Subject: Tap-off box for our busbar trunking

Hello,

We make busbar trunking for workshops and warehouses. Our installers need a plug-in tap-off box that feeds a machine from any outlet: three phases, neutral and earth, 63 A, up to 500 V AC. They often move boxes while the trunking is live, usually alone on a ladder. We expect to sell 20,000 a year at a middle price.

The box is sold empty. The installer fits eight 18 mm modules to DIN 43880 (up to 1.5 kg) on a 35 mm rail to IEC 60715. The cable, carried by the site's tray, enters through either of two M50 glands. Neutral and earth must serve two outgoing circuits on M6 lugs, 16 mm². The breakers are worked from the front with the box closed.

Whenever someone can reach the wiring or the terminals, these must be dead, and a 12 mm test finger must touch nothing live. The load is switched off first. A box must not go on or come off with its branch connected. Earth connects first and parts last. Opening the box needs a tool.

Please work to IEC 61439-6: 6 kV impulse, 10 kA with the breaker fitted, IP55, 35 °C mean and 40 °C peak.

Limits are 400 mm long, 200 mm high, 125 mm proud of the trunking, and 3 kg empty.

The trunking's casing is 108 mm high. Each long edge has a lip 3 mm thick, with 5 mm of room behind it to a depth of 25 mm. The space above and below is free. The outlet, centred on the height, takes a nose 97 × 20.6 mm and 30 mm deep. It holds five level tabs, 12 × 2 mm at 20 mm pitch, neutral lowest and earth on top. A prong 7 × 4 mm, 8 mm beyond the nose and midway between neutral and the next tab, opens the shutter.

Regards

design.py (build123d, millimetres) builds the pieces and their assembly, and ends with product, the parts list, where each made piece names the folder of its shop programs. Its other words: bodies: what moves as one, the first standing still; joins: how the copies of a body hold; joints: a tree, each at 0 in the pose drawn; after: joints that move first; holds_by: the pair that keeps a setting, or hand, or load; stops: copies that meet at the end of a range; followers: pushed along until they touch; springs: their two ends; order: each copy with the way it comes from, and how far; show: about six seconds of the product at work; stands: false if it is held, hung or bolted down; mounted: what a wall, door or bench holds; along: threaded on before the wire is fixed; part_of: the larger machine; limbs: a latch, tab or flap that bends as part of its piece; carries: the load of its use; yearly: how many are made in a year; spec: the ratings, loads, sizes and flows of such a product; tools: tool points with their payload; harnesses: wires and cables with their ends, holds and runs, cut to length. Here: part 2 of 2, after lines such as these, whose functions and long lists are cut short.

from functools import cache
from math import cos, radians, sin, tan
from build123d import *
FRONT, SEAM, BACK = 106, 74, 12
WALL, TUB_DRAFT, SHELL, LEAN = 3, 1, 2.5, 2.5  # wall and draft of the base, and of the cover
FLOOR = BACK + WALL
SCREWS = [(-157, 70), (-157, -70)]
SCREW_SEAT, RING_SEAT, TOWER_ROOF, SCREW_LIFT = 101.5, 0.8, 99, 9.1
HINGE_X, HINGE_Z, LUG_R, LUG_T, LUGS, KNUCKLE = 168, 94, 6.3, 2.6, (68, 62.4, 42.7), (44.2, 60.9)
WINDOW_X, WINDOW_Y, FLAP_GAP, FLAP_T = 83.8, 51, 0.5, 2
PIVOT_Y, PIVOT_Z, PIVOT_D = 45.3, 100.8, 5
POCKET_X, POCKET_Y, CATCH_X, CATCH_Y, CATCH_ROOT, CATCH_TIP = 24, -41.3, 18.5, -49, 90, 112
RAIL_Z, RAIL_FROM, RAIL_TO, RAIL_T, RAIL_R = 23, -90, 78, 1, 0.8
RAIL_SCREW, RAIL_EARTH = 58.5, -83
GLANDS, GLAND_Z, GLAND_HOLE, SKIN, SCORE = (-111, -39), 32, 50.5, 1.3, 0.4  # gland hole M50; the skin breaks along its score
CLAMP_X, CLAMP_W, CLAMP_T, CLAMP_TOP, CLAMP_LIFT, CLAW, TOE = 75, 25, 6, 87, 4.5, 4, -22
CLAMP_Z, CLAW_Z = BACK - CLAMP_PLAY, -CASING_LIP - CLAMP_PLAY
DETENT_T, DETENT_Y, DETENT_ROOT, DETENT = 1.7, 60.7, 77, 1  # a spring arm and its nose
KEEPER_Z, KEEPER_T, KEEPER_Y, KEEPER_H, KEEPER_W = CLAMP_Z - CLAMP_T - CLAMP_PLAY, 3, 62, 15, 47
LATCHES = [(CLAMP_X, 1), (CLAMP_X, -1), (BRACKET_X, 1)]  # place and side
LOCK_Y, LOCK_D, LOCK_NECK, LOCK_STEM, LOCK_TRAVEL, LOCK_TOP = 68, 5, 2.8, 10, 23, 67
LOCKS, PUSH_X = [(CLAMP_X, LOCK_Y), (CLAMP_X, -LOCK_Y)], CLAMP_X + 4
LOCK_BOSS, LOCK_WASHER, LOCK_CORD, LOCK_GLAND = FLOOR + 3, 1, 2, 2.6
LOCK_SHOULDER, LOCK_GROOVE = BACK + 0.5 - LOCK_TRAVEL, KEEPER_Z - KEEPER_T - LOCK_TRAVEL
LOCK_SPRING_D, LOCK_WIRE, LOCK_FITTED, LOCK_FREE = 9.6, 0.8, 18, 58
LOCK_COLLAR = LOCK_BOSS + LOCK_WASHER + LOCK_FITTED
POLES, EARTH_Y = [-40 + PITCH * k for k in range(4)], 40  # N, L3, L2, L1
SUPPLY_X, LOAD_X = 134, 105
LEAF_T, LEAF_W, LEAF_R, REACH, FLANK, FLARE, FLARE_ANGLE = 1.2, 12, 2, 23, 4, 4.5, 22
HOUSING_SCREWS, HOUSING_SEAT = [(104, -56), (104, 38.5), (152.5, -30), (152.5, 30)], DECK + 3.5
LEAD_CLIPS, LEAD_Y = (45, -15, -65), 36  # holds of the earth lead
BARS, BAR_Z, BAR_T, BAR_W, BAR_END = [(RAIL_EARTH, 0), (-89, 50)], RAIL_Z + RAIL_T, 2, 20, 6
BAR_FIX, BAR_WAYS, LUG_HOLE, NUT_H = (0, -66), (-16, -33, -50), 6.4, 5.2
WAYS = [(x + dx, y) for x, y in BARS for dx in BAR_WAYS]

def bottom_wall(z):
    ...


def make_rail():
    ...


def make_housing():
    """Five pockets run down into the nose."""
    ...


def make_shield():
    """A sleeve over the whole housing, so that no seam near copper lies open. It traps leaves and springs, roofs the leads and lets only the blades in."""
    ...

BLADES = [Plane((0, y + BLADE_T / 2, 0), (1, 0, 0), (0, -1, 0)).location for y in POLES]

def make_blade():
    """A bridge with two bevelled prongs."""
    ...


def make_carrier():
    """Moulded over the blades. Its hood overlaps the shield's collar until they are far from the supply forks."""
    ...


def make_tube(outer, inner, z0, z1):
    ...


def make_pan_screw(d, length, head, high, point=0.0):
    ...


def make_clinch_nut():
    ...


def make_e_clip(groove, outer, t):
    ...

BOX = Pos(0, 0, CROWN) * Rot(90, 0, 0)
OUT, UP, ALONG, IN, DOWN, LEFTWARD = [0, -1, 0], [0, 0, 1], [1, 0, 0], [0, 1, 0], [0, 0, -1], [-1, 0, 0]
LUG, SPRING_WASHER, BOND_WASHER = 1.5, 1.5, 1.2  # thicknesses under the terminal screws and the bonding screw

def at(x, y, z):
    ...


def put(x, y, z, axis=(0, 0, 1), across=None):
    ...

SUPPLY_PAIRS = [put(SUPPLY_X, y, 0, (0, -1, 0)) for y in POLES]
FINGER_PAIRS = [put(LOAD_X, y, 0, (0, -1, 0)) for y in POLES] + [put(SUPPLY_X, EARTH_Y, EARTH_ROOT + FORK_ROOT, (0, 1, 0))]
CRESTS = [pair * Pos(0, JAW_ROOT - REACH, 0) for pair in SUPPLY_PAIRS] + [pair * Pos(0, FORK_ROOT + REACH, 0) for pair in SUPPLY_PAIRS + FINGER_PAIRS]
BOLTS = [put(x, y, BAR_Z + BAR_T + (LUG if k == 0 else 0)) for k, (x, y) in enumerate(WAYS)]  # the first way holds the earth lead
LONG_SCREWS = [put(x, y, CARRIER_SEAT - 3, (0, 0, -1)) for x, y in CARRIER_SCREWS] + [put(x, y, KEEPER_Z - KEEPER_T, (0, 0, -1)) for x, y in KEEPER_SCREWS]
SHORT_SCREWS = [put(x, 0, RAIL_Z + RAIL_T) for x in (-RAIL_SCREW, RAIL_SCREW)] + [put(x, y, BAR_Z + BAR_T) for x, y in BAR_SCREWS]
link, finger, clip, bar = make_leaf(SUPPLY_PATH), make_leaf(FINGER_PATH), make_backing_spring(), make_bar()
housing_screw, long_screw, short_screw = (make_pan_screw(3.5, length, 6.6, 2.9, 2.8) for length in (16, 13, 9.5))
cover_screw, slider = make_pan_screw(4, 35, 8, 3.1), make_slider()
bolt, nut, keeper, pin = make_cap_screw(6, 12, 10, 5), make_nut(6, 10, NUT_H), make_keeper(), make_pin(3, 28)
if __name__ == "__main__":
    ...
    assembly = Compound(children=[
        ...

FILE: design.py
        *[put(x, s * KEEPER_Y, KEEPER_Z - KEEPER_T, across=(s, 0, 0)) * keeper for x, s in LATCHES],  # Keeper
        *[put(x, y, 0) * slider for x, y in LOCKS],  # Interlock slider
        *[put(x, y, LOCK_COLLAR - LOCK_FITTED) * make_tube(LOCK_SPRING_D, LOCK_SPRING_D - 2 * LOCK_WIRE, 0, LOCK_FITTED) for x, y in LOCKS],  # Interlock spring
        *[put(x, y, LOCK_BOSS) * make_tube(10, 5.3, 0, LOCK_WASHER) for x, y in LOCKS],  # Slider washer
        *[put(x, y, LOCK_BOSS - LOCK_GLAND + LOCK_CORD / 2) * Torus((LOCK_D + LOCK_CORD) / 2, LOCK_CORD / 2) for x, y in LOCKS],  # Slider seal
        *[put(x, y, LOCK_GROOVE - 0.7) * make_e_clip(4, 9, 0.7) for x, y in LOCKS],  # Slider clip
        put(0, 0, RAIL_Z) * make_rail(),  # DIN rail-1
        BOX * make_housing(),  # Contact housing-1
        BOX * make_shield(),  # Finger shield-1
        BOX * make_carrier(),  # Blade carrier-1
        *[BOX * place * make_blade() for place in BLADES],  # Blade
        *[pair * Rot(0, a, 0) * link for pair in SUPPLY_PAIRS for a in (0, 180)],  # Supply link
        *[pair * Rot(0, a, 0) * finger for pair in FINGER_PAIRS for a in (0, 180)],  # Contact finger
        *[crest * clip for crest in CRESTS],  # Backing spring
        *[put(x, y, BAR_Z) * bar for x, y in BARS],  # Terminal bar
        *[put(x, y, BAR_Z - NUT_H) * nut for x, y in WAYS],  # Terminal nut
        *[place * make_tube(14, LUG_HOLE, 0, SPRING_WASHER) for place in BOLTS],  # Spring washer
        *[place * Pos(0, 0, SPRING_WASHER) * bolt for place in BOLTS],  # Terminal screw
        put(RAIL_EARTH, 0, RAIL_Z, (0, 0, -1)) * make_clinch_nut(),  # Rail nut-1
        put(RAIL_EARTH, 0, BAR_Z + BAR_T) * make_tube(7, 4.1, 0, BOND_WASHER),  # Bonding washer-1
        put(RAIL_EARTH, 0, BAR_Z + BAR_T + BOND_WASHER) * make_pan_screw(4, 8, 8, 3.1),  # Bonding screw-1
        *[put(x, y, HOUSING_SEAT) * housing_screw for x, y in HOUSING_SCREWS],  # Housing screw
        *[place * long_screw for place in LONG_SCREWS],  # Long screw
        *[place * short_screw for place in SHORT_SCREWS],  # Short screw
        *[put(x, y, SEAM) * make_tube(5, 4, -8, 0) for x, y in SCREWS],  # Insert
        *[put(x, y, SCREW_SEAT) * cover_screw for x, y in SCREWS],  # Cover screw
        *[put(x, y, SCREW_SEAT - RING_SEAT / 2) * Torus(2.5, 0.5) for x, y in SCREWS],  # Screw seal
        *[put(x, y, TOWER_ROOF - SCREW_LIFT - 0.5) * Torus(2.25, 0.5) for x, y in SCREWS],  # Retaining ring
        *[put(HINGE_X, s * (LUGS[0] + LUG_T / 2), HINGE_Z, (0, -s, 0)) * pin for s in (1, -1)],  # Hinge pin
    ])

WHITE, DARK, COPPER = "#f4f4f2 plastic", "#434a55 plastic", "copper ETP"
MADE = {"Base": ("PC-ABS V0", WHITE), "Cover": ("PC-ABS V0", WHITE), "Surround": ("PC-ABS V0", WHITE), "Flap": ("PC V0", "#8fc79a clear"),
        "Cover seal": ("foam", "light grey foam"), "Flap seal": ("foam", "dark grey foam"), "Nose seal": ("foam", "dark grey foam"),
        "Clamp": ("PA6-GF30 V0", DARK), "Interlock slider": ("PA6-GF30 V0", DARK), "Steady bracket": ("PA6-GF30 V0", DARK),
        "Contact housing": ("PA6-GF30 V0", "light grey plastic"), "Finger shield": ("PA6-GF30 V0", "light grey plastic"), "Blade carrier": ("PA6-GF30 V0", "light grey plastic"),
        "Keeper": ("galvanised steel DX51D", "zinc steel"), "DIN rail": ("galvanised steel DX51D", "zinc steel"),
        "Interlock spring": ("stainless steel 304", "stainless steel"), "Backing spring": ("stainless spring steel 301", "stainless steel"),
        "Blade": (COPPER, "silver"), "Terminal bar": (COPPER, "silver"), "Supply link": ("copper CuCr1Zr", "silver"), "Contact finger": ("copper CuCr1Zr", "silver")}
BOUGHT = {"Terminal nut": "ISO4032 M6", "Spring washer": "conical spring washer DIN 6796 for M6", "Terminal screw": "ISO4762 M6x12", "Rail nut": "CLINCH M4", "Bonding screw": "ISO7045 M4x8",
          "Bonding washer": "spring washer DIN 7980 for M4", "Housing screw": "TAPPING 3.5x16", "Long screw": "TAPPING 3.5x13", "Short screw": "TAPPING 3.5x9.5",
          "Slider washer": "ISO7089 M5", "Slider seal": "ORING 5x2", "Slider clip": "DIN6799 4", "Screw seal": "ORING 4x1",
          "Insert": "INSERT M4x8", "Cover screw": "ISO7045 M4x35", "Retaining ring": "ORING 3.5x1", "Hinge pin": "grooved pin ISO 8745 3x28"}
pieces = {name: {"folder": name.lower().replace(" ", "_"), "material": material, "finish": finish} for name, (material, finish) in MADE.items()}
pieces |= {name: {"bought": standard} for name, standard in BOUGHT.items()}
pieces["Backing spring"]["flexible"] = True
pieces["Surround"]["set"] = True
pieces["Terminal screw"]["finish"] = "zinc steel"
for name in ("Spring washer", "Bonding washer"):
    pieces[name] |= {"material": "spring steel", "finish": "zinc steel"}
pieces["Hinge pin"] |= {"material": "stainless steel 304", "finish": "stainless steel"}


def copies(name, *numbers):
    return [f"{name}-{n}" for n in numbers]


def step(put, way=OUT, travel=120):
    return {"put": put, "from": way, "travel": travel}


def every(name, count):
    return copies(name, *range(1, count + 1))


def contact_set(name, first, second, springs):
    """Two leaves welded back to back, and a spring pushed over each fork."""
    return {"group": name, "steps": [{"put": [first]}, step([second], DOWN if name == "earth jaw" else UP, 15), step(copies("Backing spring", *springs), ALONG, 20)]}


NETS = [("N", "blue"), ("L3", "grey"), ("L2", "black"), ("L1", "brown")]
SETS = [*[(f"supply {net}", *copies("Supply link", 2 * k + 1, 2 * k + 2), (k + 1, k + 5)) for k, (net, _) in enumerate(NETS)],
        *[(f"load {net}", *copies("Contact finger", 2 * k + 1, 2 * k + 2), (k + 9,)) for k, (net, _) in enumerate(NETS)],
        ("earth jaw", *copies("Contact finger", 9, 10), (13,))]
SLIDES = list(zip(("upper clamp", "lower clamp", "bracket"), ("Clamp-1", "Clamp-2", "Steady bracket-1"), LATCHES))
INTERLOCKS = list(zip(("upper interlock", "lower interlock"), (1, 2), LOCKS))
CAPTIVE = ("upper screw", "lower screw")  # they stay in the cover when they leave the inserts
UNSCREWED = {f"{name}.slide": SCREW_LIFT for name in CAPTIVE}
UNSCREWING = UNSCREWED | {f"{name}.turn": SCREW_LIFT / 0.7 * 360 for name in CAPTIVE}
COVER_OPEN, FLAP_OPEN, CATCH_OPEN, DETENT_BENT = 185, 95, 6, 4
GLAND_WAY = [0, sin(radians(TUB_DRAFT)), -cos(radians(TUB_DRAFT))]
SLIDE_Z = CLAMP_Z - CLAMP_T / 2
LEAD_X, LEAD_Z, LEAD_PITCH, GUTTER_Y, LEAD_END = 86.5, 25.5, 7.7, 54, -105
WELD_WAY = [-cos(radians(30)), 0, sin(radians(30))]
FEED_LENGTH = 218  # of the top pole's lead


def feed(k):
    """A lead is welded to its load fork and lies in a layer of its own. It reaches the furthest module, and stays open until the installer fits a breaker."""
    (net, colour), y, z, finger = NETS[k], POLES[k], LEAD_Z + LEAD_PITCH * (3 - k), f"Contact finger-{2 * k + 2}"
    duct = [at(LEAD_X + 3.5, y + 9, z), *[at(LEAD_X, along, z) for along in POLES[k + 1:]]]
    gutter = [at(LEAD_X - 1, 38, z + 1), at(LEAD_X - 8, 47.5, z + 2.5), at(60, GUTTER_Y, z + 5)]
    return {"name": f"Feed {net}", "after": "@earth jaw",
            "ends": {"fork": {"on": finger, "by": "weld", "at": at(LOAD_X - 5, y + LEAF_T, z), "out": WELD_WAY, "after": finger},
                     "breaker": {"by": "open", "at": at(LEAD_END, GUTTER_Y, z + 16), "out": ALONG}},
            "runs": [["fork", FEED_LENGTH + POLES[-1] - y, *duct, *gutter, "breaker"]],
            "wires": [[net, "fork.1", "breaker.1", f"16 mm2 silicone {colour}", 63]]}


product = {
    "name": "Busbar trunking tap-off box, 63 A", "yearly": 20000, "pieces": pieces, "stands": False, "mounted": ["Base-1"], "part_of": "busbar trunking",
    "bodies": {"base": ["Base-1"],
               "cover": ["Cover-1", "Surround-1", "Flap seal-1", "Blade carrier-1", *every("Blade", 4), *every("Long screw", 2), *every("Screw seal", 2)],
               "flap": ["Flap-1"], **{name: [copy] for name, copy, _ in SLIDES}, **{name: [f"Interlock slider-{n}", f"Slider clip-{n}"] for name, n, _ in INTERLOCKS},
               "upper screw": ["Cover screw-1", "Retaining ring-1"], "lower screw": ["Cover screw-2", "Retaining ring-2"]},
    # The welds are ultrasonic. Of the presses, the inserts are melted in, the nut is clinched and the rings are stretched over the thread
    "joins": [["Surround-1", "Cover-1", "weld"],
              ["Cover seal-1", "Base-1", "glue"], ["Nose seal-1", "Base-1", "glue"], ["Flap seal-1", "Surround-1", "glue"],
              ["Rail nut-1", "DIN rail-1", "press"], *[["Blade carrier-1", blade, "overmould"] for blade in every("Blade", 4)],
              *[[f"{name}-{n}", "Base-1", "press"] for name in ("Insert", "Hinge pin") for n in (1, 2)],
              *[[f"Retaining ring-{n}", f"Cover screw-{n}", "press"] for n in (1, 2)],
              *[[first, second, "weld"] for _, first, second, _ in SETS]],
    "joints": [{"name": "cover", "type": "hinge", "on": "base", "moves": "cover", "at": at(HINGE_X, 0, HINGE_Z), "axis": UP, "range": [0, COVER_OPEN], "after": UNSCREWED},
               {"name": "flap", "type": "hinge", "on": "cover", "moves": "flap", "at": at(0, -PIVOT_Y, PIVOT_Z), "axis": ALONG, "range": [0, FLAP_OPEN],
                "after": {"catch": CATCH_OPEN}},
               # each screw is captive in the cover and runs into the base's insert, 0.7 a turn
               *[{"name": name, "type": "turn-slide", "on": "cover", "moves": name, "at": at(x, y, SCREW_SEAT), "axis": OUT, "range": [0, SCREW_LIFT]} for name, (x, y) in zip(CAPTIVE, SCREWS)],
               *[{"name": name, "type": "slide", "on": "base", "moves": name, "at": at(x, s * KEEPER_Y, SLIDE_Z), "axis": [0, 0, s], "range": [0, CLAMP_LIFT],
                  "after": {**UNSCREWED, "cover": 20} if x == CLAMP_X else {}, "holds_by": [copy, "Base-1"]} for name, copy, (x, s) in SLIDES],
               *[{"name": name, "type": "slide", "on": "base", "moves": name, "at": at(x, y, LOCK_COLLAR), "axis": OUT, "range": [0, LOCK_TRAVEL]} for name, _, (x, y) in INTERLOCKS]],
    "followers": [*[{"joint": name, "between": [f"Interlock slider-{n}", "Cover-1"], "toward": 1} for name, n, _ in INTERLOCKS],
                  *[{"joint": f"{name} detent", "between": [f"{name} detent", "Base-1"], "toward": -1} for name, *_ in SLIDES]],
    "limbs": [{"name": "catch", "of": "Flap-1", "box": [[-CATCH_X - 1, -WINDOW_Y - 2, CATCH_ROOT + 0.5], [CATCH_X + 1, CATCH_Y + 2, CATCH_TIP + 1]],
               "at": at(0, -CATCH_Y, CATCH_ROOT), "axis": ALONG, "range": [0, CATCH_OPEN]},
              *[{"name": f"{name} detent", "of": copy, "box": [[CLAMP_W / 2 - DETENT_T - 0.5, DETENT_Y - 2, KEEPER_Z], [CLAMP_W / 2 + 2, DETENT_ROOT - 0.5, BACK]],
                 "at": at(x + s * (CLAMP_W - DETENT_T) / 2, s * DETENT_ROOT, SLIDE_Z), "axis": IN, "range": [0, DETENT_BENT]} for name, copy, (x, s) in SLIDES]],
    "stops": [{"joint": "cover", "at": 0, "between": ["Cover-1", "Base-1"]}, {"joint": "cover", "at": COVER_OPEN, "between": ["Cover-1", "Base-1"]},
              {"joint": "flap", "at": FLAP_OPEN, "between": ["Flap-1", "Cover-1"]},
              *[{"joint": name, "at": LOCK_TRAVEL, "between": [f"Slider clip-{n}", f"Keeper-{n}"]} for name, n, _ in INTERLOCKS],
              *[{"joint": name, "at": end, "between": [copy, other]} for n, (name, copy, _) in enumerate(SLIDES, 1) for end, other in ((0, "Base-1"), (CLAMP_LIFT, f"Keeper-{n}"))]],
    "springs": [{"copy": f"Interlock spring-{n}", "from": ["base", at(x, y, LOCK_COLLAR - LOCK_FITTED)], "to": [name, at(x, y, LOCK_COLLAR)]} for name, n, (x, y) in INTERLOCKS],
    "order": [*[contact_set(*parts) for parts in SETS],
              {"group": "rail", "steps": [{"put": ["DIN rail-1"]}, step(["Rail nut-1"], IN, 10)]},
              {"group": "bridge", "steps": [{"put": every("Blade", 4)}, step(["Blade carrier-1"])]},
              {"group": "lid", "steps": [{"put": ["Surround-1"]}, step(["Flap seal-1"], OUT, 30), step(["Flap-1"], OUT, 30), step(["Cover-1"]),
                                         step(["@bridge"], IN), step(every("Long screw", 2), IN),
                                         step(every("Screw seal", 2), OUT, 20), step(every("Cover screw", 2), OUT, 45), step(every("Retaining ring", 2), IN, 30)]},
              {"put": ["Base-1"]}, step(every("Insert", 2)), step(["Cover seal-1"]), step(["Nose seal-1"], IN, 20),
              step([copy for _, copy, _ in SLIDES], IN, 50), step(every("Keeper", 3), IN, 40), step(copies("Long screw", *range(3, 9)), IN, 40),
              *[step(every(name, 2)) for name in ("Slider seal", "Slider washer", "Interlock spring", "Interlock slider")], step(every("Slider clip", 2), LEFTWARD, 15),
              step(["Contact housing-1"], OUT, 150), *[step(["@" + name]) for name, *_ in SETS], step(["Finger shield-1"]), step(every("Housing screw", 4)),
              step(["@rail"]), step(every("Terminal nut", 6)), step(every("Terminal bar", 2)), step(every("Short screw", 5)), step(["Bonding washer-1"]), step(["Bonding screw-1"]),
              step(every("Spring washer", 6)), step(every("Terminal screw", 6)),
              step(["@lid"]), step(["Hinge pin-1"], UP, 40), step(["Hinge pin-2"], DOWN, 40)],  # the lid is pinned on open, then shut and screwed down
    "harnesses": [
        *[feed(k) for k in range(4)],
        {"name": "Earth lead", "after": "@earth jaw",
         "ends": {"jaw": {"on": "Contact finger-9", "by": "weld", "at": at(SUPPLY_X - 4, EARTH_Y + LEAF_T, LEAD_Z), "out": WELD_WAY, "after": "Contact finger-10"},
                  "bar": {"on": "Terminal bar-1", "by": "ring M6", "at": at(*WAYS[0], BAR_Z + BAR_T), "out": UP, "row": OUT, "after": "Terminal screw-1"}},
         "holds": {f"clip{k}": {"by": "Base-1", "at": at(x, LEAD_Y, FLOOR + 4), "along": LEFTWARD} for k, x in enumerate(LEAD_CLIPS)},
         "runs": [["jaw", 92, at(105, 50, 21), at(80, 47, 19), "clip0", 60, "clip1", 50, "clip2", 52, at(-92, 29, 25), "bar"]],
         "wires": [["PE", "jaw.1", "bar.1", "16 mm2 green-yellow"]]}],
    "show": [{"move": {"catch": CATCH_OPEN}, "seconds": 0.3}, {"move": {"flap": FLAP_OPEN}, "seconds": 0.9}, {"move": {"flap": 0}, "seconds": 0.7}, {"move": {"catch": 0}, "seconds": 0.2},
             {"move": UNSCREWING, "seconds": 0.8}, {"move": {"cover": 110}, "seconds": 1.5},
             {"move": {name: CLAMP_LIFT for name, *_ in SLIDES}, "seconds": 0.5}, {"move": {name: 0 for name, *_ in SLIDES}, "seconds": 0.3},
             {"move": {"cover": 0}, "seconds": 1.2}, {"move": dict.fromkeys(UNSCREWING, 0), "seconds": 0.6}],
    "carries": [{"on": ["DIN rail-1"], "newtons": 15}],
    "spec": {"volts": 500, "amps": 63, "hz": 50, "ka": 10, "bil_kv": 6, "watts_lost": 14, "cooling": "AN", "ip": "IP55", "grams": 2400,
             "mates": [["DIN rail-1", "DIN rail"],
                       *[["Base-1", "gland hole M50", at(x, bottom_wall(GLAND_Z), GLAND_Z), GLAND_WAY] for x in GLANDS],
                       *[[f"Terminal bar-{k // 3 + 1}", "lug M6", at(x, y, BAR_Z + BAR_T), OUT] for k, (x, y) in enumerate(WAYS) if k]],
             "swap": {"pull": OUT, "grip": "Base-1", "release": [name for name, *_ in SLIDES], "live": True, "tools": True}},  # each stays open by its detent
}
